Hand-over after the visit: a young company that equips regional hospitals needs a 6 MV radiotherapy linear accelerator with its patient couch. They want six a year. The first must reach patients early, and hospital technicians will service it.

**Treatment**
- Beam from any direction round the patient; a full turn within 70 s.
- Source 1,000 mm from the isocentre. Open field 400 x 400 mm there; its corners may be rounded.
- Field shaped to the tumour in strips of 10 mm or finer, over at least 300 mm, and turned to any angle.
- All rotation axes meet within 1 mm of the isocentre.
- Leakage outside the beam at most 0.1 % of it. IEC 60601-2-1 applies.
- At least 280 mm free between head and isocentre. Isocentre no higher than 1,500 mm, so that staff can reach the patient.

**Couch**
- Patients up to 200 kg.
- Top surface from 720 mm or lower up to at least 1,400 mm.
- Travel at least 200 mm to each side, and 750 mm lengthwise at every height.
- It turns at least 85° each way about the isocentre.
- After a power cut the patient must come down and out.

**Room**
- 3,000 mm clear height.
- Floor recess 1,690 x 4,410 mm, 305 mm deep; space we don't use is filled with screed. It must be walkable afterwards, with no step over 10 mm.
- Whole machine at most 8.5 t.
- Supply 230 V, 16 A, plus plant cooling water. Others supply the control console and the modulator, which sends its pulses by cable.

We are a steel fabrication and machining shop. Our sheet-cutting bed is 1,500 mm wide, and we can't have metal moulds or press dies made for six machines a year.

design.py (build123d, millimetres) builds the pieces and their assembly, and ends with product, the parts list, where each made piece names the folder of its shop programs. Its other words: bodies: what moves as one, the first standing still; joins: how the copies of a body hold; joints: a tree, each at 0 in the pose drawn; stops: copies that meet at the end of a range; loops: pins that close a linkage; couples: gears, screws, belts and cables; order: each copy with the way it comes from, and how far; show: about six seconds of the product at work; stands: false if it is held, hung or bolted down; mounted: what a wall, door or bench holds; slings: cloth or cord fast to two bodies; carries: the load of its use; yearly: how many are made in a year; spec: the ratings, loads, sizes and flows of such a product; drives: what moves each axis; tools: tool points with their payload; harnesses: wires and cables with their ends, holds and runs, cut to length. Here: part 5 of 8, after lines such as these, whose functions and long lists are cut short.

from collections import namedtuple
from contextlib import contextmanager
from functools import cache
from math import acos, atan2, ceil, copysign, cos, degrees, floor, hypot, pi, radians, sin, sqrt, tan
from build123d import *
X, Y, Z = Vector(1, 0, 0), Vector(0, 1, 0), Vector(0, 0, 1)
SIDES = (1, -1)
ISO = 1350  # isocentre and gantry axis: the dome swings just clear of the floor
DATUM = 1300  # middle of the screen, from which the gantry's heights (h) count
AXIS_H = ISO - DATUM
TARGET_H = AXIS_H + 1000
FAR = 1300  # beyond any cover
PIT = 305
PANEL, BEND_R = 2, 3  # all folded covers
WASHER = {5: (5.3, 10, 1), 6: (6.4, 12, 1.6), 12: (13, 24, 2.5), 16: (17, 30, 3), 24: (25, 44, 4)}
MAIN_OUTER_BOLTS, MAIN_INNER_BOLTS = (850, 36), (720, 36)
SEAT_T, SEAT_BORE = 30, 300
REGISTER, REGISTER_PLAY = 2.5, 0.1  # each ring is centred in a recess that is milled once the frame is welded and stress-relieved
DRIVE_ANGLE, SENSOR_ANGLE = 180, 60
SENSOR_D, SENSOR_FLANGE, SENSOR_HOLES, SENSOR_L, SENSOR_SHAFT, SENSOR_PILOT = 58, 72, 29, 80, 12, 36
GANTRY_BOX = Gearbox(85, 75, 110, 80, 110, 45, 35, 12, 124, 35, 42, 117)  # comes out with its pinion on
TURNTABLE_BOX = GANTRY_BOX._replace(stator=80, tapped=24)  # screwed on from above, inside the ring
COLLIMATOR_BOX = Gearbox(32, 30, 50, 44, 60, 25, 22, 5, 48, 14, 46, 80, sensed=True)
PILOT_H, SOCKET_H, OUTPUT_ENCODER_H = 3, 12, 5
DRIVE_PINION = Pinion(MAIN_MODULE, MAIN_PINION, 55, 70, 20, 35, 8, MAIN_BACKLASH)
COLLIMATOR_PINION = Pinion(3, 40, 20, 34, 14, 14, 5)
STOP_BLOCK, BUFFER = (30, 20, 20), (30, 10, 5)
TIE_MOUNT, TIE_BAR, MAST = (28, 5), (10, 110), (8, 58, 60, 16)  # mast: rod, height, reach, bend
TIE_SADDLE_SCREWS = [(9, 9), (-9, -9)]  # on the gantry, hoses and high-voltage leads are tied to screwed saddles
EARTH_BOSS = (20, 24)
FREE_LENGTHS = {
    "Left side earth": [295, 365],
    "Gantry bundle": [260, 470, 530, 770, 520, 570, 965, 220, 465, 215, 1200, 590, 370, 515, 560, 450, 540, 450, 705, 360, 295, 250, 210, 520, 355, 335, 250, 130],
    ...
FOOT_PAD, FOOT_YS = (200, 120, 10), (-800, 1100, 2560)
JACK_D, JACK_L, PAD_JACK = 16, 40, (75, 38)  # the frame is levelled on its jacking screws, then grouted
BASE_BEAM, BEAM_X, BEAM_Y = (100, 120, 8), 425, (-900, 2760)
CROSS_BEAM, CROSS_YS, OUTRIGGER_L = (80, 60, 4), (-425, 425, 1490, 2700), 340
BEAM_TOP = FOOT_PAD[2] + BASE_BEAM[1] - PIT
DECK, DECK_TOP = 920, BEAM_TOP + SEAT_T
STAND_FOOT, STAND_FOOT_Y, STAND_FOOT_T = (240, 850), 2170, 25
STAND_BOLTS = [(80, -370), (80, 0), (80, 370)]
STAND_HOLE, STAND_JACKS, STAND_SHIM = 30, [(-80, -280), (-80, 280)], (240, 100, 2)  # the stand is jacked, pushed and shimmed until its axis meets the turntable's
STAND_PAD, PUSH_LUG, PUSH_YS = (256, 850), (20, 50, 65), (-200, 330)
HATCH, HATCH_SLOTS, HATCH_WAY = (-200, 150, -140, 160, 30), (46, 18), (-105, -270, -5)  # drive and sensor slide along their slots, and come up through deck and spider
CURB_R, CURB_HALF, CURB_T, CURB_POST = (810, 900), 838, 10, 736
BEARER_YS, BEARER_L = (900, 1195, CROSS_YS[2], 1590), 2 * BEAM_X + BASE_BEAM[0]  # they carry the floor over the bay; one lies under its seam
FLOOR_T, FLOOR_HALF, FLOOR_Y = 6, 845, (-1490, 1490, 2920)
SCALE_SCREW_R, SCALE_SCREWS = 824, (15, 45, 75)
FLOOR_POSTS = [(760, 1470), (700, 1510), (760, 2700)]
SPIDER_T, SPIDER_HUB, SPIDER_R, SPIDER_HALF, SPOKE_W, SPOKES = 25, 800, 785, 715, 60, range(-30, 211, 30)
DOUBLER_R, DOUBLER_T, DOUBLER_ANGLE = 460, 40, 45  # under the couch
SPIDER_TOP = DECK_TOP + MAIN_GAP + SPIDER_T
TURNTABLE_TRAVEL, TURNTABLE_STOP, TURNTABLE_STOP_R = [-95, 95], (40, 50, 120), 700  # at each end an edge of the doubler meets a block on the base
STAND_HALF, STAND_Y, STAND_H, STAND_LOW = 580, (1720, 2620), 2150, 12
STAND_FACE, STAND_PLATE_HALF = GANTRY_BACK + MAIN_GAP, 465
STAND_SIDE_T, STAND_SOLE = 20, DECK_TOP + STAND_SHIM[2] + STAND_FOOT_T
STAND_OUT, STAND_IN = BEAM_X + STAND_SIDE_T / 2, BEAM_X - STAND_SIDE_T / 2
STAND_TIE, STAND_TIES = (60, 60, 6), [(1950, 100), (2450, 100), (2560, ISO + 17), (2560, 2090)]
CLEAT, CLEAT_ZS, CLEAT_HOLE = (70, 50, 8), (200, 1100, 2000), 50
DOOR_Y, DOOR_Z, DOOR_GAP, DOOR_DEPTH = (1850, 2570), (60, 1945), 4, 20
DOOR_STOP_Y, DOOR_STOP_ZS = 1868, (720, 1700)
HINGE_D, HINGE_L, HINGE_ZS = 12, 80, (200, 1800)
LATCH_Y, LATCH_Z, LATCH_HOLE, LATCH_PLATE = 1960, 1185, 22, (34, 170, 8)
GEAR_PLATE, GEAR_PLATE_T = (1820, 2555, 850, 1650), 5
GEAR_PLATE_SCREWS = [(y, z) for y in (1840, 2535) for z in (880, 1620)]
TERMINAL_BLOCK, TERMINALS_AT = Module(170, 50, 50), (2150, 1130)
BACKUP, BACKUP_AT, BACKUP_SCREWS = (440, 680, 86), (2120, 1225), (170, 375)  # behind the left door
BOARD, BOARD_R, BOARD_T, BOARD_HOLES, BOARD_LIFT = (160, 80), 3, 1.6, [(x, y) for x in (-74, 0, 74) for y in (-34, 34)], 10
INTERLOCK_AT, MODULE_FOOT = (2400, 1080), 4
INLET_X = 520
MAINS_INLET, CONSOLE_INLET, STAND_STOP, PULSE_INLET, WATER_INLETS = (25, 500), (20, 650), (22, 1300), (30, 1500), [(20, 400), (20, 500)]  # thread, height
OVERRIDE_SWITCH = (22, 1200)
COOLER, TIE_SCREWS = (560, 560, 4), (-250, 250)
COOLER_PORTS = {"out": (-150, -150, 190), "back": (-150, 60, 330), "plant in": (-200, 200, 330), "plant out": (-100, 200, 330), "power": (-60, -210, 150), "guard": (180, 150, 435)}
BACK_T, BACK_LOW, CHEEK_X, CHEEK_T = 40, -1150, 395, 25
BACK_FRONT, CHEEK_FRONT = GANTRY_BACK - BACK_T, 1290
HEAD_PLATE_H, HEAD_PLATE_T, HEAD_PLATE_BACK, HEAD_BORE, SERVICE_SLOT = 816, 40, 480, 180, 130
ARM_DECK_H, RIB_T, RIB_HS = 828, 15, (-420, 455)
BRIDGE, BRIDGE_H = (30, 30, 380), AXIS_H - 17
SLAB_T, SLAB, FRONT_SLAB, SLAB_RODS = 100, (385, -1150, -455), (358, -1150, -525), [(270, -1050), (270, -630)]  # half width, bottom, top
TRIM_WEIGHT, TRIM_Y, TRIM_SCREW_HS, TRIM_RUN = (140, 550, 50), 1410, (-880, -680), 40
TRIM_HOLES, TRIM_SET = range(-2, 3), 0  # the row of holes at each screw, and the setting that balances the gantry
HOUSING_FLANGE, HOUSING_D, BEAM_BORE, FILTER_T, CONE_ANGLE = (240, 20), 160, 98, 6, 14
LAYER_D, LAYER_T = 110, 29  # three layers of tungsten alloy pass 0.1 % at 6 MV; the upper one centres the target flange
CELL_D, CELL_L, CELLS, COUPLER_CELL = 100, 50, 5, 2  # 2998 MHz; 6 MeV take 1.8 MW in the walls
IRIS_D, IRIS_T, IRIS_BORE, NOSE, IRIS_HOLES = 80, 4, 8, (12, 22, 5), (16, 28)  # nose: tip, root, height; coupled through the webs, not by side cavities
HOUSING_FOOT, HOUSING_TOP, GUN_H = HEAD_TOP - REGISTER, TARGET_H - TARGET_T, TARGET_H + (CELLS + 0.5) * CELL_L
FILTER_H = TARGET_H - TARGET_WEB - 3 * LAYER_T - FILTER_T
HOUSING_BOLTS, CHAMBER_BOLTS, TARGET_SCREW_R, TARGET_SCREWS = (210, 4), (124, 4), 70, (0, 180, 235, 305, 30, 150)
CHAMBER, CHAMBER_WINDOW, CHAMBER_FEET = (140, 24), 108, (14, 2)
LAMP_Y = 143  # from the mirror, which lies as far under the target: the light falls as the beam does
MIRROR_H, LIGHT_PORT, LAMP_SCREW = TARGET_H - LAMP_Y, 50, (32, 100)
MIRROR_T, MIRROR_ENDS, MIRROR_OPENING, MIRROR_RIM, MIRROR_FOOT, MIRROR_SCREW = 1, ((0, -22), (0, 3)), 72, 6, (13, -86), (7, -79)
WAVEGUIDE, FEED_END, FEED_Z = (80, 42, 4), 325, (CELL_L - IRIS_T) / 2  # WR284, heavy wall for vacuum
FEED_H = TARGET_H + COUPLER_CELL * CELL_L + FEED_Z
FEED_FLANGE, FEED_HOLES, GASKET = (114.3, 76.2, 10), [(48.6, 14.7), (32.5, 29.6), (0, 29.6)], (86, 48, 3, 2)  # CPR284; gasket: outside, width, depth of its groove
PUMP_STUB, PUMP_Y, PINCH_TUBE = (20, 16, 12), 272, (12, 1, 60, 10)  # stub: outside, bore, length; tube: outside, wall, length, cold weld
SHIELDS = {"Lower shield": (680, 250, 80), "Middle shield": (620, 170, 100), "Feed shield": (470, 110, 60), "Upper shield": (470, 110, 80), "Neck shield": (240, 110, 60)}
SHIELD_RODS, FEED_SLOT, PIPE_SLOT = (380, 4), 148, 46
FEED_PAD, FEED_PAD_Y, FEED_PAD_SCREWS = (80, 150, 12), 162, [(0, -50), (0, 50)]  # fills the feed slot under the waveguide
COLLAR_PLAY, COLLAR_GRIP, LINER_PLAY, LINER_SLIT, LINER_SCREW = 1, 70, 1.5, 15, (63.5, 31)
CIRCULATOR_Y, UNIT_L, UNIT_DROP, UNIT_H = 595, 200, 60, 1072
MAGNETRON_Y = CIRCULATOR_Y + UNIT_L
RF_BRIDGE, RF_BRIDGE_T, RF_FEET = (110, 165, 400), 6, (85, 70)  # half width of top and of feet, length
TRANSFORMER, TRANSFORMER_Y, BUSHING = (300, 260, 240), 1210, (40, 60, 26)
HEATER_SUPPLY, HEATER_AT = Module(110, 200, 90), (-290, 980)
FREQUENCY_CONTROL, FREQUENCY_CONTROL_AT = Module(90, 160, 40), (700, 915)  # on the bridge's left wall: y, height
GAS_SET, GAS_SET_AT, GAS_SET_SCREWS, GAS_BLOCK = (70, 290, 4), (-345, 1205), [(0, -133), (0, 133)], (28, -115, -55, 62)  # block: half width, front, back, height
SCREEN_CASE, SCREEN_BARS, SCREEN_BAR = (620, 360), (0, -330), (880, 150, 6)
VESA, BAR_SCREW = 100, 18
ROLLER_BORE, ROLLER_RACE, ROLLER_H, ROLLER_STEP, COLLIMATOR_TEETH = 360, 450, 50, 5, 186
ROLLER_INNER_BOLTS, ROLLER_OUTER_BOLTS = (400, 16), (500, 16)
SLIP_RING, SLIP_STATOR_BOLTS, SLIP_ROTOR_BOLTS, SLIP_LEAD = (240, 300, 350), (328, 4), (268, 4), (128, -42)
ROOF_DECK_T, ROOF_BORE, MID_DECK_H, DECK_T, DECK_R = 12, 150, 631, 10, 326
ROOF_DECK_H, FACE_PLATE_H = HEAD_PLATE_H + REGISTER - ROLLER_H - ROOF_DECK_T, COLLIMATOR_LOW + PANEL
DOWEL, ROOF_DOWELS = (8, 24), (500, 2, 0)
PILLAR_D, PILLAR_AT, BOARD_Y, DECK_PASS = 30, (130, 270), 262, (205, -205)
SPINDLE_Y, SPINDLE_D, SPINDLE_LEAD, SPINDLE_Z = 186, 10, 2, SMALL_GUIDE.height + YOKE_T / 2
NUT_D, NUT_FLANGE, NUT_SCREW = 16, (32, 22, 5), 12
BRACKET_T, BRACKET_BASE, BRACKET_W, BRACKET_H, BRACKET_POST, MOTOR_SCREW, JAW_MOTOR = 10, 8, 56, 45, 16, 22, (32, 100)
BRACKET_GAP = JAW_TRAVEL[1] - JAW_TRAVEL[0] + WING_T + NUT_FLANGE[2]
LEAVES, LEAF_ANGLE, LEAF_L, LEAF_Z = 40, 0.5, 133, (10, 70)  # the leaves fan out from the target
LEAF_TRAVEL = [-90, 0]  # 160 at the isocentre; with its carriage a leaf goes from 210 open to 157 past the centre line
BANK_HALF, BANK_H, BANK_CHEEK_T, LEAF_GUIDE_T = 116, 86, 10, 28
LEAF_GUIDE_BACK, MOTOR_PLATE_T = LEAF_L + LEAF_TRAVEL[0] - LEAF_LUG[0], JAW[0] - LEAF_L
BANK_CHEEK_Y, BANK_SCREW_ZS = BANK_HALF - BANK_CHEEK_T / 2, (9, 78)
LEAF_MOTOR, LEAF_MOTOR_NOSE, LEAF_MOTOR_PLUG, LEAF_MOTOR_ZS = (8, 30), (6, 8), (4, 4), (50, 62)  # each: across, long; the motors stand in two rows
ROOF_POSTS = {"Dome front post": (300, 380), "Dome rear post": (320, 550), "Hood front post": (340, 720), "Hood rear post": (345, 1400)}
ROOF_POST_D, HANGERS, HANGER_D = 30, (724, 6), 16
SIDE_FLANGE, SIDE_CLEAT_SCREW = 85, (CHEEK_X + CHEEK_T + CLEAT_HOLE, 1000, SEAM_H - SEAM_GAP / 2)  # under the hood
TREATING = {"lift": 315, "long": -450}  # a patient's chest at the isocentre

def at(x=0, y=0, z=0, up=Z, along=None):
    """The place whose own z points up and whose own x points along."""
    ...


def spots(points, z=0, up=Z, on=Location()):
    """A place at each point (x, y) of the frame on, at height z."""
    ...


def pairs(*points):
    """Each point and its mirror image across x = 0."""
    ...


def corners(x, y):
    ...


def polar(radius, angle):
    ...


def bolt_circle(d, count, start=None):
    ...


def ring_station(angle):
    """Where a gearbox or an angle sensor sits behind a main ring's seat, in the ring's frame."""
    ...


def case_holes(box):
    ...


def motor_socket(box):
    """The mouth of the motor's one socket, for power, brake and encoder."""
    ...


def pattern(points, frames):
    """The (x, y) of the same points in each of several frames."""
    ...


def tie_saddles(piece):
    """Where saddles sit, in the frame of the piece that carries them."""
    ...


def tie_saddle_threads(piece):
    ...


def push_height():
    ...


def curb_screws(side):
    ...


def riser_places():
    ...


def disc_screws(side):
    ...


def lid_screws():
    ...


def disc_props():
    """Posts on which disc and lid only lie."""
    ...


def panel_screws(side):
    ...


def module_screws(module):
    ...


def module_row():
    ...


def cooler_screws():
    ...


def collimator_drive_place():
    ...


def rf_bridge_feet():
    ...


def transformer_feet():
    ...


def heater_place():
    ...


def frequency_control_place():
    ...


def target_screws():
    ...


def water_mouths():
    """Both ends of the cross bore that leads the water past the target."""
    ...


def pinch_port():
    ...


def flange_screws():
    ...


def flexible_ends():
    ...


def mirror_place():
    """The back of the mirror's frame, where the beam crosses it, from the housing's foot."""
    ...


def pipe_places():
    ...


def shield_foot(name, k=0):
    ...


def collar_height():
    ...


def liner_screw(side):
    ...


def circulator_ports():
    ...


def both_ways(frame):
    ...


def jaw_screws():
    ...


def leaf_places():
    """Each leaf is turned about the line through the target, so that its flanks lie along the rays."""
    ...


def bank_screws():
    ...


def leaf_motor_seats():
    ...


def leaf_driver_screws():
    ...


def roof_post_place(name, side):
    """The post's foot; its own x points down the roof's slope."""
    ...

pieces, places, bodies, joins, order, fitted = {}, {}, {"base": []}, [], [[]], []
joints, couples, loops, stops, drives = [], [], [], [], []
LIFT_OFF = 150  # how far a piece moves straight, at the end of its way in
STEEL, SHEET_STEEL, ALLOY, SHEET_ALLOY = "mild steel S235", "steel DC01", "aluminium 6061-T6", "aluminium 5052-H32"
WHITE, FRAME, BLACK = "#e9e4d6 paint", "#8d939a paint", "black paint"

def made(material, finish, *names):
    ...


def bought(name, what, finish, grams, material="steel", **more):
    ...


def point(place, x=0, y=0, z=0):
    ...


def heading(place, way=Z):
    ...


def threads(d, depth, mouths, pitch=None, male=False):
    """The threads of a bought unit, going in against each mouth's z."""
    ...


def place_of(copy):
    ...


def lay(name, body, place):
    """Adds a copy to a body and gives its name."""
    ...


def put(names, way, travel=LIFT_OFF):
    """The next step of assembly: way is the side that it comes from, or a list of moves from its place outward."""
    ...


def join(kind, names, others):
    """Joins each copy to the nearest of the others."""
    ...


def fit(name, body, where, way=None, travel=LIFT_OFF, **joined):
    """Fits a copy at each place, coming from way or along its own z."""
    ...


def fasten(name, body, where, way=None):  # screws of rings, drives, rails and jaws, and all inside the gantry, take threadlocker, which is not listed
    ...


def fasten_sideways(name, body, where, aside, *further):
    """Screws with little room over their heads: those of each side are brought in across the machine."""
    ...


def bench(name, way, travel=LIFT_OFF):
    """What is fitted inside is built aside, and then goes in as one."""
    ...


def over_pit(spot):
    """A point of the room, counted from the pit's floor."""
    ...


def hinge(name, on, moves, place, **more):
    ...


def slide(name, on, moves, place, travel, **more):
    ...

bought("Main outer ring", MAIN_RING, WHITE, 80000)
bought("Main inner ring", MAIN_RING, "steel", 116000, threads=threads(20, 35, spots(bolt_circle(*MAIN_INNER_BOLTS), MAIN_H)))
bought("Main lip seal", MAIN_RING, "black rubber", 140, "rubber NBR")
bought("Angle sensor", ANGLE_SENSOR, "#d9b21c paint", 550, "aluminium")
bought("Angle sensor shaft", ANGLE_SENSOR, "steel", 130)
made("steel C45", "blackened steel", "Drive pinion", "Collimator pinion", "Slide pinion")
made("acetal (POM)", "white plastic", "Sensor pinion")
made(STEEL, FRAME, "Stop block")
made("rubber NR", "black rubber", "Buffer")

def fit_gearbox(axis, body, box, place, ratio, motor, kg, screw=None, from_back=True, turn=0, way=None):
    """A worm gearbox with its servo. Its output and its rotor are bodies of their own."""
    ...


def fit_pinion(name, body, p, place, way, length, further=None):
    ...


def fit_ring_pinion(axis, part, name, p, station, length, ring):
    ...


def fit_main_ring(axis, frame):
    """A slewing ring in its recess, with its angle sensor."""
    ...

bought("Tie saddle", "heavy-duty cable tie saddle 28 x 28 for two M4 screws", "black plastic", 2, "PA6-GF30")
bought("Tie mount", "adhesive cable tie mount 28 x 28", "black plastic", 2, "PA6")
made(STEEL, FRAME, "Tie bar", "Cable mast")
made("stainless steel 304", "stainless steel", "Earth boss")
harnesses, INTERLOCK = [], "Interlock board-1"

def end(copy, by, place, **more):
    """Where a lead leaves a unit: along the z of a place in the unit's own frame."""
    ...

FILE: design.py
def motor_end(axis, box, by):
    return end(f"{axis} motor stator-1", by, motor_socket(box))


def sensor_end(k):
    return end(f"Angle sensor-{k}", "M12 8", at(SENSOR_D / 2 + SOCKET_H, 0, 15 - SENSOR_L, X))


def cooler_end(port):
    return end("Cooler-1", "fitting", at(*COOLER_PORTS[port]))


def terminals(copy, names, depth, x=0, y=0, way=-Y, pitch=6):
    """A row of screw terminals on a module."""
    row = at(x, y, depth, way)
    return end(copy, "ferrule", row, pins={name: over_pit(point(place_of(copy) * row, (k - (len(names) - 1) / 2) * pitch)) for k, name in enumerate(names)})


def block_end(poles, x, way=Y):
    return terminals("Terminal block-1", poles, 25, x, TERMINAL_BLOCK.height * (way.Y > 0), way)


def tie(copy, spot, along):
    return {"tie": copy, "at": Vector(spot), "along": along}


def mount(body, on, place, d=8, way=None):
    """A tie mount, and the tie that holds a bundle d across along the place's x."""
    return tie(fit("Tie mount", body, place, way, 20, glue=[on])[0], point(place, z=TIE_MOUNT[1] + d / 2 + 0.3), heading(place, X))


def screwed_mount(piece, k, d):
    """The same on a saddle that is screwed to a piece of the gantry."""
    place = place_of(f"{piece}-1") * tie_saddles(piece)[k]
    saddle = fit("Tie saddle", "gantry", place, travel=20)[0]
    fasten("Button screw M4x8", "gantry", spots(TIE_SADDLE_SCREWS, 1.5, on=place))
    return tie(saddle, point(place, z=TIE_MOUNT[1] + d / 2 + 0.3), heading(place, X))


def bar_tie(bar, height, d):
    """A tie round a bundle that lies on the bar's own +x."""
    return tie(bar[0], point(place_of(bar[0]), (TIE_BAR[0] + d) / 2 + 0.3, 0, height), heading(place_of(bar[0])))


def fit_earth_screw(body, boss):
    """Gives the end for a ring terminal under its head; the wire leaves along the boss's own x."""
    screw = fasten("Cap screw M6x12", body, place_of(boss) * Pos(Z=EARTH_BOSS[1]))[0]
    return {**end(screw, "ring M6", at(up=X)), "row": heading(place_of(boss))}


def earth(start, finish, kind="2.5 mm2 green-yellow flex"):
    return ["PE", start, finish, kind]


def last_step():
    return order[-1][-1]["put"][-1]


def harness(name, nodes, runs, cables=(), wires=(), wrapped=(), after=None):
    """Lays a harness at this step. A run names its ends and holds in turn, with the points that it passes between them; wrapped: the holds at which a run in spiral wrap begins."""
    lengths, laid = iter(FREE_LENGTHS.get(name, ())), []
    for run in runs:
        via = [item for stop in run for item in ([over_pit(stop)] if not isinstance(stop, str) else [stop] if stop == run[-1] else [stop, next(lengths, 0)])]
        laid.append({"via": via, "cover": "spiral"} if run[0] in wrapped and "along" in nodes[run[-1]] else via)
    nodes = {key: {**node, "at": over_pit(node["at"])} if "at" in node else node for key, node in nodes.items()}
    for node in nodes.values():
        if after and "tie" in node and fitted.index(node["tie"]) > fitted.index(after):
            node["after"] = node["tie"]
    harnesses.append({"name": name, "after": after or last_step(), "runs": laid, "wires": list(wires),
                      "ends": {key: node for key, node in nodes.items() if "along" not in node}, "holds": {key: node for key, node in nodes.items() if "along" in node},
                      "cables": [{**kind, "from": start, "to": finish} for kind, start, finish in cables]})


def lead(name, kind, *way, after=None):
    """One cable from end to end, by its holds and points."""
    run = [f"p{k}" if isinstance(stop, dict) else stop for k, stop in enumerate(way)]
    harness(name, {key: stop for key, stop in zip(run, way) if isinstance(stop, dict)}, [run], [(kind, run[0], run[-1])], after=after)


# Base frame, turntable and floor
made("structural steel S355", FRAME, "Base beam")
made(STEEL, FRAME, "Cable tray")
made(STEEL, FRAME, "Foot pad", "Cross beam", "Outrigger", "Turntable deck", "Stand pad", "Push lug", "Turntable stop", "Curb post", "Floor post", "Bearer post", "Floor bearer", "Curb", "Spider", "Spider doubler", "Riser", "Disc post")
made(SHEET_ALLOY, "#f1ece2 paint", "Front floor plate", "Middle floor plate", "Rear floor plate")
made(SHEET_ALLOY, "#dcd6c8 paint", "Front disc half", "Rear disc half", "Disc lid")
made(SHEET_ALLOY, "aluminium", "Scale quadrant")
TURNTABLE_RING = at(z=DECK_TOP - REGISTER, along=-Y)
cross_z, beam_inside = BEAM_TOP - CROSS_BEAM[1] / 2, BEAM_X - BASE_BEAM[0] / 2
with bench("base frame", Z):
    beams = fit("Base beam", "base", at(BEAM_X, BEAM_Y[1], BEAM_TOP - BASE_BEAM[1] / 2, -Y), Z)
    crossing = fit("Cross beam", "base", [at(-beam_inside, y, cross_z, X) for y in CROSS_YS], Z, weld=beams)
    beams += fit("Base beam", "base", at(-BEAM_X, BEAM_Y[1], BEAM_TOP - BASE_BEAM[1] / 2, -Y), -X)
    join("weld", crossing, beams[1:])
    outriggers = fit("Outrigger", "base", [at(side * (BEAM_X + BASE_BEAM[0] / 2), y, cross_z, X * side) for y in CROSS_YS for side in SIDES], Z, weld=beams)
    foot_pads = fit("Foot pad", "base", [at(side * BEAM_X, y, -PIT, along=X * side) for y in FOOT_YS for side in SIDES], -Z, weld=beams)
    deck = fit("Turntable deck", "base", Pos(TURNTABLE_RING.position))
    join("weld", beams + crossing[:2], deck)
    join("weld", beams, fit("Cable tray", "base", at(z=BEAM_TOP - BASE_BEAM[1]), -Z))
    stand_pads = fit("Stand pad", "base", spots(pairs((BEAM_X, STAND_FOOT_Y)), BEAM_TOP), weld=beams)
    fit("Push lug", "base", spots(pairs(*((BEAM_X - (STAND_PAD[0] + PUSH_LUG[0]) / 2, STAND_FOOT_Y + y) for y in PUSH_YS)), BEAM_TOP), weld=stand_pads)
    turntable_ends = [(side, travel, Rot(Z=travel + side * DOUBLER_ANGLE - 90) * Pos(TURNTABLE_STOP_R, side * BUFFER[2], BEAM_TOP)) for side, travel in zip((-1, 1), TURNTABLE_TRAVEL)]
    turntable_stops = fit("Turntable stop", "base", [place * Pos(0, side * TURNTABLE_STOP[1] / 2) for side, _, place in turntable_ends], weld=beams)
    curb_posts = fit("Curb post", "base", spots(corners(BEAM_X, CURB_POST), BEAM_TOP), weld=beams)
    curb_posts += fit("Curb post", "base", spots(corners(CURB_POST, CROSS_YS[1]), BEAM_TOP), weld=outriggers)
    fit("Floor post", "base", spots(pairs(*FLOOR_POSTS), BEAM_TOP), weld=outriggers)
    for y in BEARER_YS:
        bearer_posts = fit("Bearer post", "base", spots(pairs((BEAM_X, y)), BEAM_TOP), weld=beams)
        join("weld", bearer_posts, fit("Floor bearer", "base", at(-BEARER_L / 2, y, -CROSS_BEAM[1] / 2, X), Z))
    quarters = [Rot(Z=90 * k) for k in range(4)]
    for curb, quarter in zip(fit("Curb", "base", quarters), quarters):
        join("weld", [name for name in curb_posts if min(tuple(point(quarter.inverse() * place_of(name)))[:2]) > 0], [curb])
    turntable_ring = fit_main_ring("turntable", TURNTABLE_RING)
    for side, travel, place in turntable_ends:
        pad = fit("Buffer", "base", place * at(0, 0, TURNTABLE_STOP[2] - BUFFER[1], Y * -side), Z, glue=turntable_stops)
        stops.append({"joint": "turntable", "at": travel, "between": ["Spider doubler-1", pad[0]]})
    pit_ties = {f"pit{k}": mount("base", beams[0], at(beam_inside, y, 50 - PIT, -X), d) for k, (y, d) in enumerate(((1800, 20), (1250, 20), (700, 20), (250, 20), (-150, 6)), 1)}
fasten_sideways("Hex bolt M16x40", "base", [place_of(pad) * Pos(*PAD_JACK, JACK_L) for pad in foot_pads], FLOOR_HALF)
with bench("turntable", Z):
    spider = fit("Spider", "turntable", at(z=SPIDER_TOP - SPIDER_T))
    fit("Riser", "turntable", riser_places(), Z, weld=spider)
    fit("Spider doubler", "turntable", at(z=SPIDER_TOP - SPIDER_T), -Z, weld=spider)
    fit("Disc post", "turntable", spots(disc_screws(1) + disc_screws(-1) + lid_screws() + disc_props(), SPIDER_TOP), weld=spider)
    pit_ties.update({name: mount("turntable", spider[0], at(0, y, SPIDER_TOP, along=Y), 16) for name, y in (("hub", -220), ("spoke", -440))})
fasten("Cap screw M20x55", "turntable", spots(bolt_circle(*MAIN_INNER_BOLTS), SPIDER_TOP))
turntable_drive = TURNTABLE_RING * ring_station(DRIVE_ANGLE)
with bench("turntable drive", [Z * HATCH_WAY[2], Y * HATCH_WAY[1], X * HATCH_WAY[0], Z * 2 * PIT]):
    turntable_servo = fit_gearbox("turntable", "base", TURNTABLE_BOX, turntable_drive, 500, "400 W 230 V servo motor", (14, 3.3))
    fit_ring_pinion("turntable", "output", "Drive pinion", DRIVE_PINION, turntable_drive, 16, turntable_ring)
fasten("Cap screw M12x50", "base", spots(case_holes(TURNTABLE_BOX), SEAT_T, on=turntable_drive))
hinge("turntable", "base", "turntable", TURNTABLE_RING, range=TURNTABLE_TRAVEL)
drives.append({"joint": "turntable", "by": turntable_servo, "rated": 1500, "peak": 3000, "speed": 6, "brake": True})
for name in ("Front floor plate", "Middle floor plate", "Rear floor plate"):  # outside the frame they lie on screed, which is left out
    fit(name, "base", at())
fasten("Sunk screw M6x16", "base", spots(curb_screws(1) + curb_screws(-1) + pairs(*FLOOR_POSTS), FLOOR_T))
for quarter in quarters:
    fit("Scale quadrant", "base", quarter)
fasten("Sunk screw M4x12", "base", spots(pattern([polar(SCALE_SCREW_R, a) for a in SCALE_SCREWS], quarters), FLOOR_T))
for name in ("Front disc half", "Rear disc half"):
    fit(name, "turntable", at())
fasten("Sunk screw M6x16", "turntable", spots(disc_screws(1) + disc_screws(-1), FLOOR_T))


# Stand
made(STEEL, FRAME, "Stand foot", "Stand tie", "Cleat", "Door stop")
made(STEEL, WHITE, "Stand plate", "Stand side")
made(SHEET_STEEL, WHITE, "Right stand panel", "Left stand panel", "Rear panel", "Stand roof", "Right door", "Left door")
made(STEEL, "zinc steel", "Latch tongue", "Stand shim")
bought("Hinge pin", "weld-on steel hinge 12 x 80", WHITE, 90, STEEL)
bought("Hinge eye", "weld-on steel hinge 12 x 80", WHITE, 90, STEEL)
bought("Latch body", "swing handle latch with detent and key lock", "black plastic", 70, "PA6-GF30", threads=threads(LATCH_HOLE, DOOR_DEPTH - PANEL, [at(z=-PANEL)], 1.5, True))
bought("Latch handle", "swing handle latch with detent and key lock", "black plastic", 90, "zinc", threads=threads(5, 12, [at(z=-DOOR_DEPTH - PANEL - 4, up=-Z)]))
GANTRY_RING = at(0, STAND_FACE + REGISTER, ISO, -Y, Z)


def lock_behind(body, d, place, wall=PANEL, way=None):
    """The nut of a part that is mounted through a panel."""
    bought(f"Ring nut M{d}", f"lock nut M{d}x1.5", "zinc steel", d // 2, threads=threads(d, 5, [at(z=5)], 1.5))
    fit(f"Ring nut M{d}", body, place * at(z=-wall, up=-Z), way)


fit("Stand shim", "base", spots(pairs(*((BEAM_X, STAND_FOOT_Y + y) for _, y in STAND_BOLTS)), DECK_TOP))
with bench("stand frame", Z):
    stand_plate = fit("Stand plate", "base", GANTRY_RING)
    stand_sides = fit("Stand side", "base", [at(side * BEAM_X, up=X) for side in SIDES], Y, weld=stand_plate)
    feet = fit("Stand foot", "base", [at(side * BEAM_X, STAND_FOOT_Y, STAND_SOLE - STAND_FOOT_T, along=X * side) for side in SIDES], -Z, weld=stand_sides)
    for y, z in STAND_TIES:
        join("weld", stand_sides, fit("Stand tie", "base", at(-STAND_IN, y, z, X), Y))
    stand_bar = fit("Tie bar", "base", at(0, STAND_TIES[2][0] - STAND_TIE[0] / 2, STAND_TIES[2][1], -Y, -Z), weld=["Stand tie-3"])
    for side in SIDES:
        cleat_ys = (STAND_Y[0] + PANEL + CLEAT[2] / 2, STAND_Y[1] - PANEL - CLEAT[2] / 2)
        fit("Cleat", "base", [at(side * STAND_OUT, y, z, Y, X * side) for y in cleat_ys for z in CLEAT_ZS], X * side, weld=stand_sides)
    door_stops = fit("Door stop", "base", [at(side * STAND_OUT, DOOR_STOP_Y, z, X * side, Z) for side in SIDES for z in DOOR_STOP_ZS], weld=stand_sides)
    stand_bosses = dict(zip(("supply", "gantry", "couch", "Right", "Left"), fit("Earth boss", "base", [
        at(STAND_OUT, 2260, 825, X, Z), at(STAND_IN, 2560, 680, -X, Z), at(STAND_IN, 2280, 110, -X, Z), *(at(side * STAND_OUT, 2560, 260, X * side, -Y) for side in SIDES)], weld=stand_sides)))
fit("Buffer", "base", [place_of(bar) * Pos(Z=STAND_HALF - PANEL - BUFFER[2] - STAND_OUT) for bar in door_stops], glue=door_stops)
stand_earths = {name: fit_earth_screw("base", boss) for name, boss in stand_bosses.items()}
pit_ties["side"] = mount("base", stand_sides[0], at(STAND_IN, 2200, 80, -X, Z), 20)
stand_bolts = pattern(pairs(*STAND_BOLTS), map(place_of, feet))
fasten("Washer M24", "base", spots(stand_bolts, STAND_SOLE))
fasten("Hex bolt M24x60", "base", spots(stand_bolts, STAND_SOLE + WASHER[24][2]))
fasten_sideways("Hex bolt M16x40", "base", spots(pattern(STAND_JACKS, map(place_of, feet)), DECK_TOP + JACK_L), -LIFT_OFF, Y * FAR)
fasten("Hex bolt M16x40", "base", [at(side * (BEAM_X - STAND_FOOT[0] / 2 - JACK_L), STAND_FOOT_Y + y, BEAM_TOP + push_height(), X * -side) for y in PUSH_YS for side in SIDES])
gantry_drive = GANTRY_RING * ring_station(DRIVE_ANGLE)
gantry_servo = fit_gearbox("gantry", "base", GANTRY_BOX, gantry_drive, 450, "750 W 230 V servo motor", (14, 4.2), "Cap screw M12x130")
fit_ring_pinion("gantry", "output", "Drive pinion", DRIVE_PINION, gantry_drive, 16, fit_main_ring("gantry", GANTRY_RING))
hinge("gantry", "base", "gantry", GANTRY_RING, range=[-185, 185], after=TREATING)  # the controller keeps the head off a couch that is down
drives.append({"joint": "gantry", "by": gantry_servo, "rated": 2000, "peak": 4000, "speed": 6, "brake": True})


# Electrics and cooling in the stand
made(STEEL, "zinc steel", "Gear plate")
made("FR4", "green", "Interlock board", "Motion board")
bought("Breaker", "four-pole isolating circuit breaker 230 V C16, lockable, with shrouded terminals", "light grey plastic", 500, "PA6-GF30 V0")
bought("Terminal block", "bridged terminal block 230 V 24 A, 32 ways", "light grey plastic", 400, "PA6-GF30 V0")
bought("Contactor", "safety contactor 230 V 25 A with mirror contact, coil 24 V 3 W", "dark grey plastic", 480, "PA6-GF30 V0")
bought("Power supply", "power supply 230 V to 24 V 20 A", "aluminium", 1100, "aluminium")
bought("Safety relay", "two-channel safety relay 24 V with cross-fault detection, monitored reset and three force-guided contacts", "#d9b21c plastic", 190, "PC-ABS V0")
bought("Backup supply", "uninterruptible power supply 230 V 3 kVA with sealed lead battery, for wall mounting", "#30343a paint", 28000)
bought("Servo drive", "CANopen servo drive 230 V 750 W with brake output, safe torque off and a second encoder input", "#30343a plastic", 1200, "PC-ABS V0")
bought("Board spacer", "hexagon spacer M3 x 10, male and female", "brass", 2, "brass", threads=threads(3, 7, [at(z=BOARD_LIFT)]) + threads(3, 5, [at()], male=True))
bought("Cooler", "water cooling set 5 kW with tank, plate heat exchanger, flow and temperature switch, and 230 V 370 W pump", "stainless steel", 62000, "stainless steel 304")
INLETS = [("Mains inlet", 1, MAINS_INLET), ("Console socket", 1, CONSOLE_INLET), ("Stop button", 1, STAND_STOP), ("Override switch", 1, OVERRIDE_SWITCH), ("Pulse socket", -1, PULSE_INLET), *(("Water union", -1, inlet) for inlet in WATER_INLETS)]
for (name, _, (d, _)), what, finish in zip(INLETS, ("panel inlet 230 V 16 A, 3 poles", "panel socket, 16 poles", "emergency stop button 22 mm with two break contacts, 24 V 3 A",
                                                    "spring-return key switch 22 mm with two make contacts and one break contact, 24 V 3 A", "high-voltage pulse socket 15 kV", "bulkhead union for 10 mm hose"),
                                           ("black plastic", "nickel", "#c4161c plastic", "black plastic", "nickel", "brass")):
    bought(name, what, finish, 60, "PA6-GF30 V0" if "plastic" in finish else "brass", threads=threads(d, 20, [at()], 1.5, True))


def fit_board(name, body, place):
    fit("Board spacer", body, spots(BOARD_HOLES, on=place))
    fit(name, body, place * Pos(Z=BOARD_LIFT))
    fasten("Cap screw M3x6", body, spots(BOARD_HOLES, BOARD_LIFT + BOARD_T, on=place))


GEAR_FACE = at(STAND_OUT + GEAR_PLATE_T, up=X)
fit("Gear plate", "base", at(STAND_OUT, up=X))
fasten("Cap screw M6x16", "base", spots(GEAR_PLATE_SCREWS, on=GEAR_FACE))
for name, module, place in module_row():
    fit(name, "base", GEAR_FACE * place)
    fasten("Button screw M4x8", "base", spots(module_screws(module), MODULE_FOOT, on=GEAR_FACE * place))
fit_board("Interlock board", "base", GEAR_FACE * Pos(*INTERLOCK_AT))
cooler = at(0, (STAND_TIES[0][0] + STAND_TIES[1][0]) / 2, STAND_TIES[0][1] + STAND_TIE[1] / 2)
fit("Cooler", "base", cooler, Y)
fasten("Cap screw M6x16", "base", spots(cooler_screws(), COOLER[2], on=cooler))
fit("Backup supply", "base", backup := at(-STAND_OUT, *BACKUP_AT, -X))
fasten("Cap screw M6x16", "base", spots(corners(*BACKUP_SCREWS), MODULE_FOOT, on=backup))


def fit_stand_side(side, hand):
    """A side of the stand with its door and its sockets."""
    leaf, handle, out = f"{hand.lower()} door", f"{hand.lower()} latch", X * side
    with bench(f"{hand.lower()} stand side", out):
        panel = fit(f"{hand} stand panel", "base", at())
        fit("Stop block", "base", at(side * (STAND_HALF - PANEL), DOOR_Y[0] - 20, LATCH_Z, -out), weld=panel)
        door_leaf = fit(f"{hand} door", leaf, at(side * STAND_HALF, sum(DOOR_Y) / 2, sum(DOOR_Z) / 2, out, Y * side))
        for z in HINGE_ZS:
            knuckle = at(side * (STAND_HALF + HINGE_D / 2), DOOR_Y[1], z, along=-Y)
            pin, eye = lay("Hinge pin", "base", knuckle), lay("Hinge eye", leaf, knuckle)
            put([pin, eye], out)
            join("weld", [pin], panel)
            join("weld", [eye], door_leaf)
        bosses = [(body, fit("Earth boss", body, at(side * (STAND_HALF - PANEL), y, z, -out, way), weld=on)[0]) for body, on, y, z, way in (("base", panel, 2592, 110, -Y), (leaf, door_leaf, 2520, 420, -Z))]
        panel_earth, door_earth = (fit_earth_screw(*boss) for boss in bosses)
        latch = at(side * STAND_HALF, LATCH_Y, LATCH_Z, out, Y * side)
        put(latch_parts := [lay("Latch body", leaf, latch), lay("Latch handle", handle, latch)], out)
        lock_behind(leaf, LATCH_HOLE, latch)
        tongue = at(side * (STAND_HALF - DOOR_DEPTH - PANEL - 2.1), LATCH_Y, LATCH_Z, -out, -Y)
        fit("Latch tongue", handle, tongue)
        fasten("Button screw M5x10", handle, tongue * Pos(Z=2))
        for name, (d, z) in ((name, size) for name, own, size in INLETS if own == side):
            fit(name, "base", inlet := at(side * INLET_X, STAND_Y[1], z, Y))
            lock_behind("base", d, inlet)
    fasten("Button screw M6x12", "base", panel_screws(side))
    harness(f"{hand} side earth", {"frame": stand_earths[hand], "panel": panel_earth, "door": door_earth},
            [["frame", (side * 505, 2470, 185), "panel"], ["frame", (side * 490, 2400, 270), "door"]], wires=[earth("frame.1", "panel.1"), earth("frame.1", "door.1")])
    hinge(leaf, "base", leaf, at(*knuckle.position, Z * side), range=[0, 180], after={handle: 90})
    hinge(handle, leaf, handle, at(*latch.position, X), range=[0, 90], holds_by=latch_parts)


fit_stand_side(-1, "Left")


# Gantry
made(STEEL, WHITE, "Gantry back")
made(STEEL, FRAME, "Gantry cheek", "Head plate", "Arm deck", "Gantry rib", "Cable bridge", "Screen bar", "Cover hanger", "Microwave bridge", *ROOF_POSTS)
made(STEEL, "#55595e paint", "Counterweight slab", "Front slab", "Trim weight")
made(STEEL, "#c9a227 paint", *SHIELDS, "Feed pad")
made("steel C45", "nickel", "Beam housing")
TUNGSTEN = "tungsten heavy alloy"  # ASTM B777 class 3, 18 g/cm3; its makers sell it sintered and ground to size
for name, grams in (("Upper primary layer", 4860), ("Middle primary layer", 4600), ("Lower primary layer", 4180)):
    bought(name, f"{TUNGSTEN} collimator disc 110 x {LAYER_T}, {name.split()[0].lower()} cone", "#6d7075 paint", grams, TUNGSTEN)
bought("Gun cap", f"{TUNGSTEN} shielding cap 170", "#6d7075 paint", 7560, TUNGSTEN)
bought("Target collar", f"{TUNGSTEN} shielding half ring 167 x 102 x 85", "#6d7075 paint", 9920, TUNGSTEN)
for side, hand in zip(SIDES, ("Right", "Left")):
    bought(f"{hand} pipe liner", f"{TUNGSTEN} shielding sleeve 83 x 43 x 200, {hand.lower()}", "#6d7075 paint", 5750, TUNGSTEN, threads=threads(6, 14, [liner_screw(side)]))
made("copper", "copper", "Flattening filter", "Target flange", "Water plug", "End cell", "Guide cell", "Coupler cell", "Buncher cell", "Iris disc", "Feed guide", "Cooling pipe", "Pinch tube")
made("stainless steel 304", "stainless steel", "Feed flange", "Pump stub", "Gun collar", "Mirror frame")
bought("Flexible guide", "seamless flexible waveguide WR284 x 300, gas-tight, with CPR284G flanges", BLACK, 1900, "brass")
bought("Flange gasket", "conductive pressure gasket for CPR284G", "grey rubber", 3, "silicone")
made("PET", "#d8dde2 gloss plastic", "Mirror film")  # the film is sold aluminised
bought("Field lamp", "LED field light 24 V 10 W, its source set by three screws", "black", 220, "aluminium")
bought("Feed window", "matched alumina vacuum window for WR284 in a copper rim", "white ceramic", 30, "copper")
bought("Target", "X-ray target disc 16 x 2, tungsten foil on copper", "steel", 4, "copper")
bought("Electron gun", "potted diode electron gun 25 kV, filament 6.3 V 3 A, with weld flange", "white ceramic", 550, "stainless steel 304")
bought("Ion pump", "ion pump 2 l/s with magnet and 24 V supply", "stainless steel", 1400, "stainless steel 304")
bought("Monitor chamber", "light-transparent double ionisation chamber, 24 V: two separate electrometers, each with its own lead, dose counter and beam-off contact", "aluminium", 600, "aluminium")
bought("Circulator", "S-band circulator for SF6 at 2 bar, with water load, gas port, and directional couplers for forward and reflected power", "#4a6fa5 paint", 16000, "copper", threads=threads(6, 14, circulator_ports()) + threads(4, 8, tie_saddle_threads("Circulator")))
bought("Magnetron", "magnetron 2998 MHz, 2.6 MW in pulses, filament 8.5 V 9 A, with magnet, pressure window, potted cathode socket and 24 V tuner motor", "#a3271f paint", 21000)
bought("Pulse transformer", "oil-filled pulse transformer 45 kV 110 A in pulses of 4 us, with bifilar windings and potted sockets for the screened leads to magnetron and gun", "#3c4147 paint", 42000)
bought("Heater supply", "filament power supply 230 V with soft start and two fused outputs, each set over CAN: 0 to 8.5 V 10 A and 0 to 6.3 V 3 A", "aluminium", 2400, "aluminium")
bought("Frequency control", "automatic frequency control for S-band magnetrons, 24 V 4 W: phase discriminator, power detectors, CAN, and a contact that opens on reflected power", "aluminium", 700, "aluminium")
bought("Gas set", "waveguide pressurising set: SF6 bottle, 2 bar regulator, gauge, fill and relief valves, and a 24 V switch that opens under 1.7 bar, with through terminals", "stainless steel", 2200)
bought("Screen", "27 inch open-frame panel computer, 24 V 40 W", "#141447 gloss plastic", 6500, "PC-ABS V0", threads=threads(4, 10, spots(corners(VESA / 2, VESA / 2), up=-Z)))
pieces["Gantry back"]["threads"] = threads(24, BACK_T, spots(pairs(*SLAB_RODS), BACK_T))
pieces["Head plate"]["threads"] = threads(16, HEAD_PLATE_T, spots(bolt_circle(*SHIELD_RODS), HEAD_PLATE_T))
GANTRY = Pos(Z=DATUM)
OUT_FRONT = Y * -3200
FROM_BELOW = [Z * -450, OUT_FRONT]
BACK_FACE = GANTRY * at(0, BACK_FRONT, 0, -Y)
side_cleat_screws = [GANTRY * at(side * SIDE_CLEAT_SCREW[0], *SIDE_CLEAT_SCREW[1:], Z, X * side) for side in SIDES]
with bench("gantry frame", -Y):
    gantry_back = fit("Gantry back", "gantry", BACK_FACE * Pos(Z=-BACK_T))
    cheeks = fit("Gantry cheek", "gantry", [GANTRY * at(side * (CHEEK_X + CHEEK_T / 2), up=X) for side in SIDES], -Y, weld=gantry_back)
    fit("Cable bridge", "gantry", GANTRY * at(0, BACK_FRONT - BRIDGE[0] / 2, BRIDGE_H + 5 - BRIDGE[1] / 2, X), -Y, weld=gantry_back)
    axis_bar = fit("Tie bar", "gantry", GANTRY * at(0, BACK_FRONT - BRIDGE[0], BRIDGE_H, -Y, Z), weld=["Cable bridge-1"])
    for name, h in (*(("Gantry rib", h) for h in RIB_HS), ("Arm deck", ARM_DECK_H)):
        join("weld", cheeks, fit(name, "gantry", GANTRY * Pos(Z=h), -Y, weld=gantry_back))
    join("weld", cheeks, head_plate := fit("Head plate", "gantry", GANTRY * Pos(Z=HEAD_PLATE_H), -Y, weld=["Arm deck-1"]))
    riser_bars = [fit("Tie bar", "gantry", GANTRY * at(0, BACK_FRONT - 18, h, along=-Y), weld=[on])[0] for on, h in (("Gantry rib-2", RIB_HS[1] + RIB_T), ("Arm deck-1", ARM_DECK_H))]
    gantry_boss = fit("Earth boss", "gantry", GANTRY * at(215, 1230, ARM_DECK_H, along=Y), weld=["Arm deck-1"])
    fit("Cover hanger", "gantry", spots(bolt_circle(*HANGERS, 0), HEAD_PLATE_H, -Z, GANTRY), weld=head_plate)
    fit("Cleat", "gantry", [screw * Pos(-CLEAT_HOLE, 0, -PANEL - CLEAT[2] / 2) for screw in side_cleat_screws], weld=cheeks)
    for name, (_, y) in ROOF_POSTS.items():
        fit(name, "gantry", [GANTRY * roof_post_place(name, side) for side in SIDES], weld=head_plate if y < HEAD_PLATE_BACK else ["Arm deck-1"])
fasten("Cap screw M20x70", "gantry", spots(bolt_circle(*MAIN_INNER_BOLTS), on=BACK_FACE * Pos(0, AXIS_H)), [OUT_FRONT])
gantry_earth = fit_earth_screw("gantry", gantry_boss[0])
fasten("Tie rod M24x470", "gantry", spots(pairs(*SLAB_RODS), 4 * SLAB_T + 32, on=BACK_FACE))
for k, name in enumerate(["Counterweight slab"] * 3 + ["Front slab"]):
    fit(name, "gantry", BACK_FACE * Pos(Z=k * SLAB_T))
fasten("Washer M24", "gantry", spots(pairs(*SLAB_RODS), 4 * SLAB_T, on=BACK_FACE))
fasten("Nut M24", "gantry", spots(pairs(*SLAB_RODS), 4 * SLAB_T + WASHER[24][2], on=BACK_FACE))
for side in SIDES:
    weight_x = CHEEK_X + CHEEK_T + TRIM_WEIGHT[2]
    fit("Trim weight", "gantry", GANTRY * at(side * (weight_x - TRIM_WEIGHT[2] / 2), TRIM_Y, sum(TRIM_SCREW_HS) / 2 + TRIM_SET * TRIM_RUN, X * side))
    for name, lift in (("Washer M12", 0), ("Cap screw M12x70", WASHER[12][2])):
        fasten(name, "gantry", [GANTRY * at(side * (weight_x + lift), TRIM_Y, h, X * side) for h in TRIM_SCREW_HS])
collimator_drive = GANTRY * collimator_drive_place()
collimator_servo = fit_gearbox("collimator", "gantry", COLLIMATOR_BOX, collimator_drive, 450, "60 W 24 V DC servo motor", (1.3, 0.8), "Cap screw M5x60", turn=180)

# Beam line
fit("Beam housing", "gantry", GANTRY * Pos(Z=HOUSING_FOOT))
fasten("Cap screw M10x35", "gantry", spots(bolt_circle(*HOUSING_BOLTS), HOUSING_FOOT + HOUSING_FLANGE[1], on=GANTRY))
with bench("mirror", -Z):
    mirror_frame = fit("Mirror frame", "gantry", GANTRY * Pos(Z=HOUSING_FOOT))
    fit("Mirror film", "gantry", GANTRY * Pos(Z=HOUSING_FOOT) * mirror_place(), glue=mirror_frame)
fasten("Button screw M4x8", "gantry", spots(pairs(MIRROR_SCREW), HOUSING_FOOT - MIRROR_T, -Z, GANTRY), FROM_BELOW)
fit("Field lamp", "gantry", GANTRY * at(0, LAMP_Y, MIRROR_H, -Y), Z)
fasten("Cap screw M4x12", "gantry", spots(pairs(LAMP_SCREW), HOUSING_FOOT + HOUSING_FLANGE[1] + 4, on=GANTRY))
fit("Monitor chamber", "gantry", GANTRY * at(z=HOUSING_FOOT, up=-Z))
fasten("Cap screw M5x35", "gantry", spots(bolt_circle(*CHAMBER_BOLTS), HOUSING_FOOT - CHAMBER[1], -Z, GANTRY), FROM_BELOW)
fit("Flattening filter", "gantry", GANTRY * Pos(Z=FILTER_H))
for k, name in enumerate(("Lower primary layer", "Middle primary layer", "Upper primary layer")):
    fit(name, "gantry", GANTRY * Pos(Z=FILTER_H + FILTER_T + k * LAYER_T))
for name, k in (("Lower shield", 0), ("Middle shield", 0), ("Middle shield", 1)):
    fit(name, "gantry", GANTRY * Pos(Z=shield_foot(name, k)))
fit("Feed pad", "gantry", feed_pad := GANTRY * Pos(0, FEED_PAD_Y, shield_foot("Feed shield")))
fasten("Sunk screw M6x25", "gantry", spots(FEED_PAD_SCREWS, FEED_PAD[2], on=feed_pad))
TARGET, FEED = GANTRY * Pos(Z=TARGET_H), GANTRY * Pos(Z=FEED_H)
feed_flange, pump_port = FEED * at(0, FEED_END, 0, -Y), FEED * Pos(0, PUMP_Y, WAVEGUIDE[1] / 2)
with bench("accelerating guide", Z):  # brazed and tuned; then gun and pump are welded on, and it is baked, pumped down and pinched off
    with bench("brazed guide", Z):
        stack = target_flange = fit("Target flange", "gantry", TARGET)
        fit("Target", "gantry", TARGET, braze=stack)
        fit("Water plug", "gantry", [TARGET * mouth * Pos(Z=-3) for mouth in water_mouths()], braze=stack)
        cells = []
        for k in range(CELLS + 1):
            stack = fit({0: "End cell", COUPLER_CELL: "Coupler cell", CELLS: "Buncher cell"}.get(k, "Guide cell"), "gantry", TARGET * Pos(Z=k * CELL_L), braze=stack)
            cells += stack
            if k < CELLS:
                fit("Iris disc", "gantry", TARGET * Pos(Z=(k + 1) * CELL_L - IRIS_T / 2) * Rot(Z=90 * k), braze=stack)
        collar = fit("Gun collar", "gantry", GANTRY * Pos(Z=GUN_H), braze=stack)
        for pipe in fit("Cooling pipe", "gantry", [TARGET * place for place in pipe_places()], Z, 2 * LIFT_OFF, braze=target_flange):
            join("braze", cells, [pipe])
        feed = fit("Feed guide", "gantry", FEED, Y, braze=["Coupler cell-1"])
        fit("Feed flange", "gantry", feed_flange, Y, braze=feed)
        fit("Feed window", "gantry", feed_flange * Pos(Z=4), Y, braze=feed)
        stub = fit("Pump stub", "gantry", pump_port, braze=feed)
        fit("Pinch tube", "gantry", FEED * pinch_port() * Pos(Z=-WAVEGUIDE[2]), braze=feed)
    fit("Electron gun", "gantry", GANTRY * Pos(Z=GUN_H), weld=collar)
    fit("Ion pump", "gantry", pump_port * Pos(Z=PUMP_STUB[2]), weld=stub)
    for side in SIDES:
        fit("Target collar", "gantry", TARGET * at(z=collar_height() / 2, up=Z * side, along=X * side), X * side)
fasten("Cap screw M8x110", "gantry", spots(target_screws(), COLLAR_GRIP, on=TARGET))
with bench("microwave bridge", Z):
    fit("Microwave bridge", "gantry", GANTRY * Pos(0, MAGNETRON_Y, ARM_DECK_H))
    fit("Frequency control", "gantry", GANTRY * frequency_control_place())
    fasten("Button screw M4x8", "gantry", spots(module_screws(FREQUENCY_CONTROL), MODULE_FOOT, on=GANTRY * frequency_control_place()))
fasten("Cap screw M8x20", "gantry", spots(rf_bridge_feet(), ARM_DECK_H + RF_BRIDGE_T, on=GANTRY))
circulator, magnetron = (GANTRY * Pos(0, y + UNIT_L / 2, UNIT_H) for y in (CIRCULATOR_Y, MAGNETRON_Y))
fit("Circulator", "gantry", circulator)
fasten("Cap screw M6x12", "gantry", spots(corners(*RF_FEET), 6 - UNIT_DROP, on=circulator))

for name, place, flanges in (("Magnetron", magnetron, [at(0, MAGNETRON_Y, UNIT_H, Y)]), ("Flexible guide", GANTRY, flexible_ends())):
    with bench(name.lower(), Z):
        fit(name, "gantry", place)
        fit("Flange gasket", "gantry", [GANTRY * flange * at(z=-0.2 * GASKET[3], up=-Z) for flange in flanges])
    for flange in flanges:
        fasten_sideways("Cap screw M6x20", "gantry", spots(flange_screws(), FEED_FLANGE[2], on=GANTRY * flange), LIFT_OFF, Z * FAR)
fasten("Cap screw M6x12", "gantry", spots(corners(*RF_FEET), 6 - UNIT_DROP, on=magnetron))
fit("Pulse transformer", "gantry", transformer := GANTRY * Pos(0, TRANSFORMER_Y, ARM_DECK_H))
fasten("Cap screw M8x20", "gantry", spots(transformer_feet(), 6, on=transformer))
fit("Heater supply", "gantry", GANTRY * heater_place())
fasten("Button screw M4x8", "gantry", spots(module_screws(HEATER_SUPPLY), MODULE_FOOT, on=GANTRY * heater_place()))
fit("Gas set", "gantry", gas_set := GANTRY * Pos(*GAS_SET_AT, ARM_DECK_H))
fasten("Cap screw M8x20", "gantry", spots(GAS_SET_SCREWS, GAS_SET[2], on=gas_set))
shield_h = shield_foot("Neck shield")
fit("Feed shield", "gantry", GANTRY * Pos(Z=shield_foot("Feed shield")), Z, 2 * LIFT_OFF)
with bench("upper shield", Z):
    fit("Neck shield", "gantry", GANTRY * Pos(Z=shield_h), weld=fit("Upper shield", "gantry", GANTRY * Pos(Z=shield_foot("Upper shield"))))
for name, lift in (("Tie rod M16x480", 24), ("Washer M16", 0), ("Nut M16", WASHER[16][2])):
    fasten(name, "gantry", spots(bolt_circle(*SHIELD_RODS), shield_h + lift, on=GANTRY))
screen_bars = [GANTRY * at(0, CHEEK_FRONT, h, -Y) for h in SCREEN_BARS]
with bench("screen", -Y):
    fit("Screen bar", "gantry", screen_bars[0])
    fit("Screen", "gantry", screen_bars[0] * Pos(Z=SCREEN_BAR[2]))
    fasten("Cap screw M4x12", "gantry", spots(corners(VESA / 2, VESA / 2), 0, -Z, screen_bars[0]))
fit("Screen bar", "gantry", screen_bars[1])
fasten("Cap screw M8x20", "gantry", [screw for bar in screen_bars for screw in spots(corners(CHEEK_X + CHEEK_T / 2, BAR_SCREW), SCREEN_BAR[2], on=bar)])


# Collimator
made(STEEL, "zinc steel", "Collimator roof", "Jaw deck", "Upper pillar", "Lower pillar")
bought("Jaw", f"{TUNGSTEN} jaw block 145 x 220 x 78", "#3a3c40 paint", 44500, TUNGSTEN, threads=threads(8, 20, jaw_screws()))
made(ALLOY, "aluminium", "Face plate", "Jaw yoke", "Spindle bracket")
made(ALLOY, BLACK, "Accessory plate", "Tray rail", "Left tray rail")
made("aluminium 3003-H14", BLACK, "Collimator cover")
made("stainless steel 304", BLACK, "Pull loop")
TRAY_LATCH = "spring latch with bevelled 6 mm bolt, pull knob and a switch that closes with the bolt out, 24 V"
bought("Tray latch", TRAY_LATCH, "black", 45, "aluminium")
bought("Tray bolt", TRAY_LATCH, "blackened steel", 25)
bought("Pilot lens", "square pilot light lens 14 x 14 for an 8 mm hole", "white plastic", 1, "PC")
made("PET", "clear", "Crosshair window")
ROLLER_RING, SLIP = "sealed crossed roller slewing ring bearing 360 x 50, outer teeth module 3", "through-bore slip ring 240, 6 ways of 10 A"
bought("Roller inner ring", ROLLER_RING, "steel", 19000)
bought("Roller outer ring", ROLLER_RING, "steel", 29000, threads=threads(10, 22, spots(bolt_circle(*ROLLER_OUTER_BOLTS), ROLLER_H)))
bought("Slip ring stator", SLIP, "aluminium", 2000, "aluminium")
bought("Slip ring rotor", SLIP, "black plastic", 1900, "aluminium", threads=threads(5, 12, spots(bolt_circle(*SLIP_ROTOR_BOLTS), ROLLER_H)))
SPINDLE_DRIVE = "spindle drive 24 V 20 W, planetary gearhead 18:1, motor and absolute encoders, lead screw Tr10x2"
bought("Spindle motor", SPINDLE_DRIVE, "aluminium", 390)
bought("Spindle", SPINDLE_DRIVE, "steel", 100, threads=threads(SPINDLE_D, BRACKET_GAP, [at(z=BRACKET_T + BRACKET_GAP - 1)], SPINDLE_LEAD, True))
bought("Spindle nut", "flanged bronze nut Tr10x2", "bronze", 45, "bronze", threads=threads(SPINDLE_D, 25, [at(z=NUT_FLANGE[2])], SPINDLE_LEAD))
made(ALLOY, "dark grey aluminium", "Leaf guide")
made(ALLOY, "aluminium", "Leaf motor plate", "Bank cheek")
for name, row in (("Leaf", "lower"), ("Even leaf", "upper")):
    bought(name, f"{TUNGSTEN} leaf 133 x 60, wire-cut and ground, bored for the {row} row of spindles", "#3a3c40 paint", 690, TUNGSTEN)
LEAF_DRIVE = "micro servo motor 8 mm, 12 V 1 W, planetary gearhead 16:1, encoder, lead screw 2 x 0.5 with PEEK nut"
bought("Leaf motor", LEAF_DRIVE, "steel", 11, threads=threads(*LEAF_MOTOR_NOSE, [at()], male=True))
bought("Leaf nut", LEAF_DRIVE, "#c8b58a plastic", 0.1, "PEEK")
bought("Leaf driver", "CAN servo driver for 40 micro motors with encoders, 24 V", "aluminium", 650, "aluminium")

ROLLER = GANTRY * at(z=HEAD_PLATE_H + REGISTER, up=-Z)
put([lay("Roller inner ring", "gantry", ROLLER), lay("Roller outer ring", "collimator", ROLLER)], FROM_BELOW)
fasten("Cap screw M10x50", "gantry", spots(bolt_circle(*ROLLER_INNER_BOLTS), ROLLER_H - ROLLER_STEP - 11, on=ROLLER), FROM_BELOW)
wheel = fit_pinion("Collimator pinion", "collimator output", COLLIMATOR_PINION, collimator_drive * Pos(Z=COLLIMATOR_BOX.shoulder), -Z, 8, FROM_BELOW)
put([lay("Slip ring stator", "gantry", ROLLER), lay("Slip ring rotor", "collimator", ROLLER)], FROM_BELOW)
fasten("Cap screw M5x50", "gantry", spots(bolt_circle(*SLIP_STATOR_BOLTS), ROLLER_H - 10, on=ROLLER), FROM_BELOW)
hinge("collimator", "gantry", "collimator", ROLLER, range=[-180, 180])
couples.append({"follows": "collimator output", "drive": "collimator", "ratio": -COLLIMATOR_TEETH / COLLIMATOR_PINION.teeth, "between": [wheel, "Roller outer ring-1"]})
drives.append({"joint": "collimator", "by": collimator_servo, "rated": 150, "peak": 165, "speed": 8.5, "brake": True})
join("press", fasten("Dowel 8x24", "collimator", spots(bolt_circle(*ROOF_DOWELS), ROLLER_H + ROOF_DECK_T - DOWEL[1] - 1, on=ROLLER), FROM_BELOW), ["Roller outer ring-1"])
with bench("collimator roof", FROM_BELOW):
    roof_top = GANTRY * Pos(Z=ROOF_DECK_H + ROOF_DECK_T)
    fit("Collimator roof", "collimator", GANTRY * Pos(Z=ROOF_DECK_H))
    fit("Upper pillar", "collimator", spots(corners(*PILLAR_AT[::-1]), ROOF_DECK_H, -Z, GANTRY))
    fasten("Sunk screw M10x30", "collimator", spots(corners(*PILLAR_AT[::-1]), on=roof_top))
fasten("Cap screw M10x30", "collimator", spots(bolt_circle(*ROLLER_OUTER_BOLTS), ROOF_DECK_H, -Z, GANTRY))
fasten("Cap screw M5x20", "collimator", spots(bolt_circle(*SLIP_ROTOR_BOLTS), ROOF_DECK_H, -Z, GANTRY))
roof_ties = [mount("collimator", "Collimator roof-1", half * at(215, 80, ROOF_DECK_H, -Z, Y)) for half in both_ways(GANTRY)]
roof_open = last_step()


def fit_leaves(carriage, place):
    """A bank: the leaves go into their guide from behind, and each is a slide with a motor of its own."""
    out, (front, back) = heading(place, X), (place * at(x, up=X) for x in (LEAF_GUIDE_BACK - LEAF_GUIDE_T, LEAF_L))
    turns = {f"leaf {carriage[-1]}-{k}": place * turn for k, turn in enumerate(leaf_places(), 1)}
    with bench(f"leaf bank {carriage[-1]}", -out, 2 * LIFT_OFF):
        guide = fit("Leaf guide", carriage, front)[0]
        blades = [fit(("Leaf", "Even leaf")[k % 2], body, turn, out)[0] for k, (body, turn) in enumerate(turns.items())]
        fit("Bank cheek", carriage, [place * Pos(0, side * BANK_CHEEK_Y) for side in SIDES], out)
        fasten("Cap screw M5x45", carriage, spots(bank_screws(), 0, -Z, front))
        plate = fit("Leaf motor plate", carriage, back)[0]
        fasten("Cap screw M5x30", carriage, spots(bank_screws(), MOTOR_PLATE_T, on=back))
        units = [[lay("Leaf motor", carriage, place * seat), lay("Leaf nut", body, place * seat * Pos(Z=-MOTOR_PLATE_T))] for body, seat in zip(turns, leaf_motor_seats())]
        for unit in units:
            put(unit, out)
        fit("Leaf driver", carriage, place, out)
        fasten("Cap screw M4x12", carriage, [place * screw for screw in leaf_driver_screws()])
    for (body, turn), blade, unit in zip(turns.items(), blades, units):
        joins.append([unit[1], blade, "glue"])
        slide(body, carriage, body, turn * at(LEAF_GUIDE_BACK - LEAF_GUIDE_T / 2, 0, sum(LEAF_Z) / 2, X), LEAF_TRAVEL)
        stops.extend({"joint": body, "at": end, "between": [blade, meets]} for end, meets in zip(LEAF_TRAVEL, (guide, plate)))
        drives.append({"joint": body, "by": unit, "rated": 20, "peak": 30, "speed": 14, "brake": False})
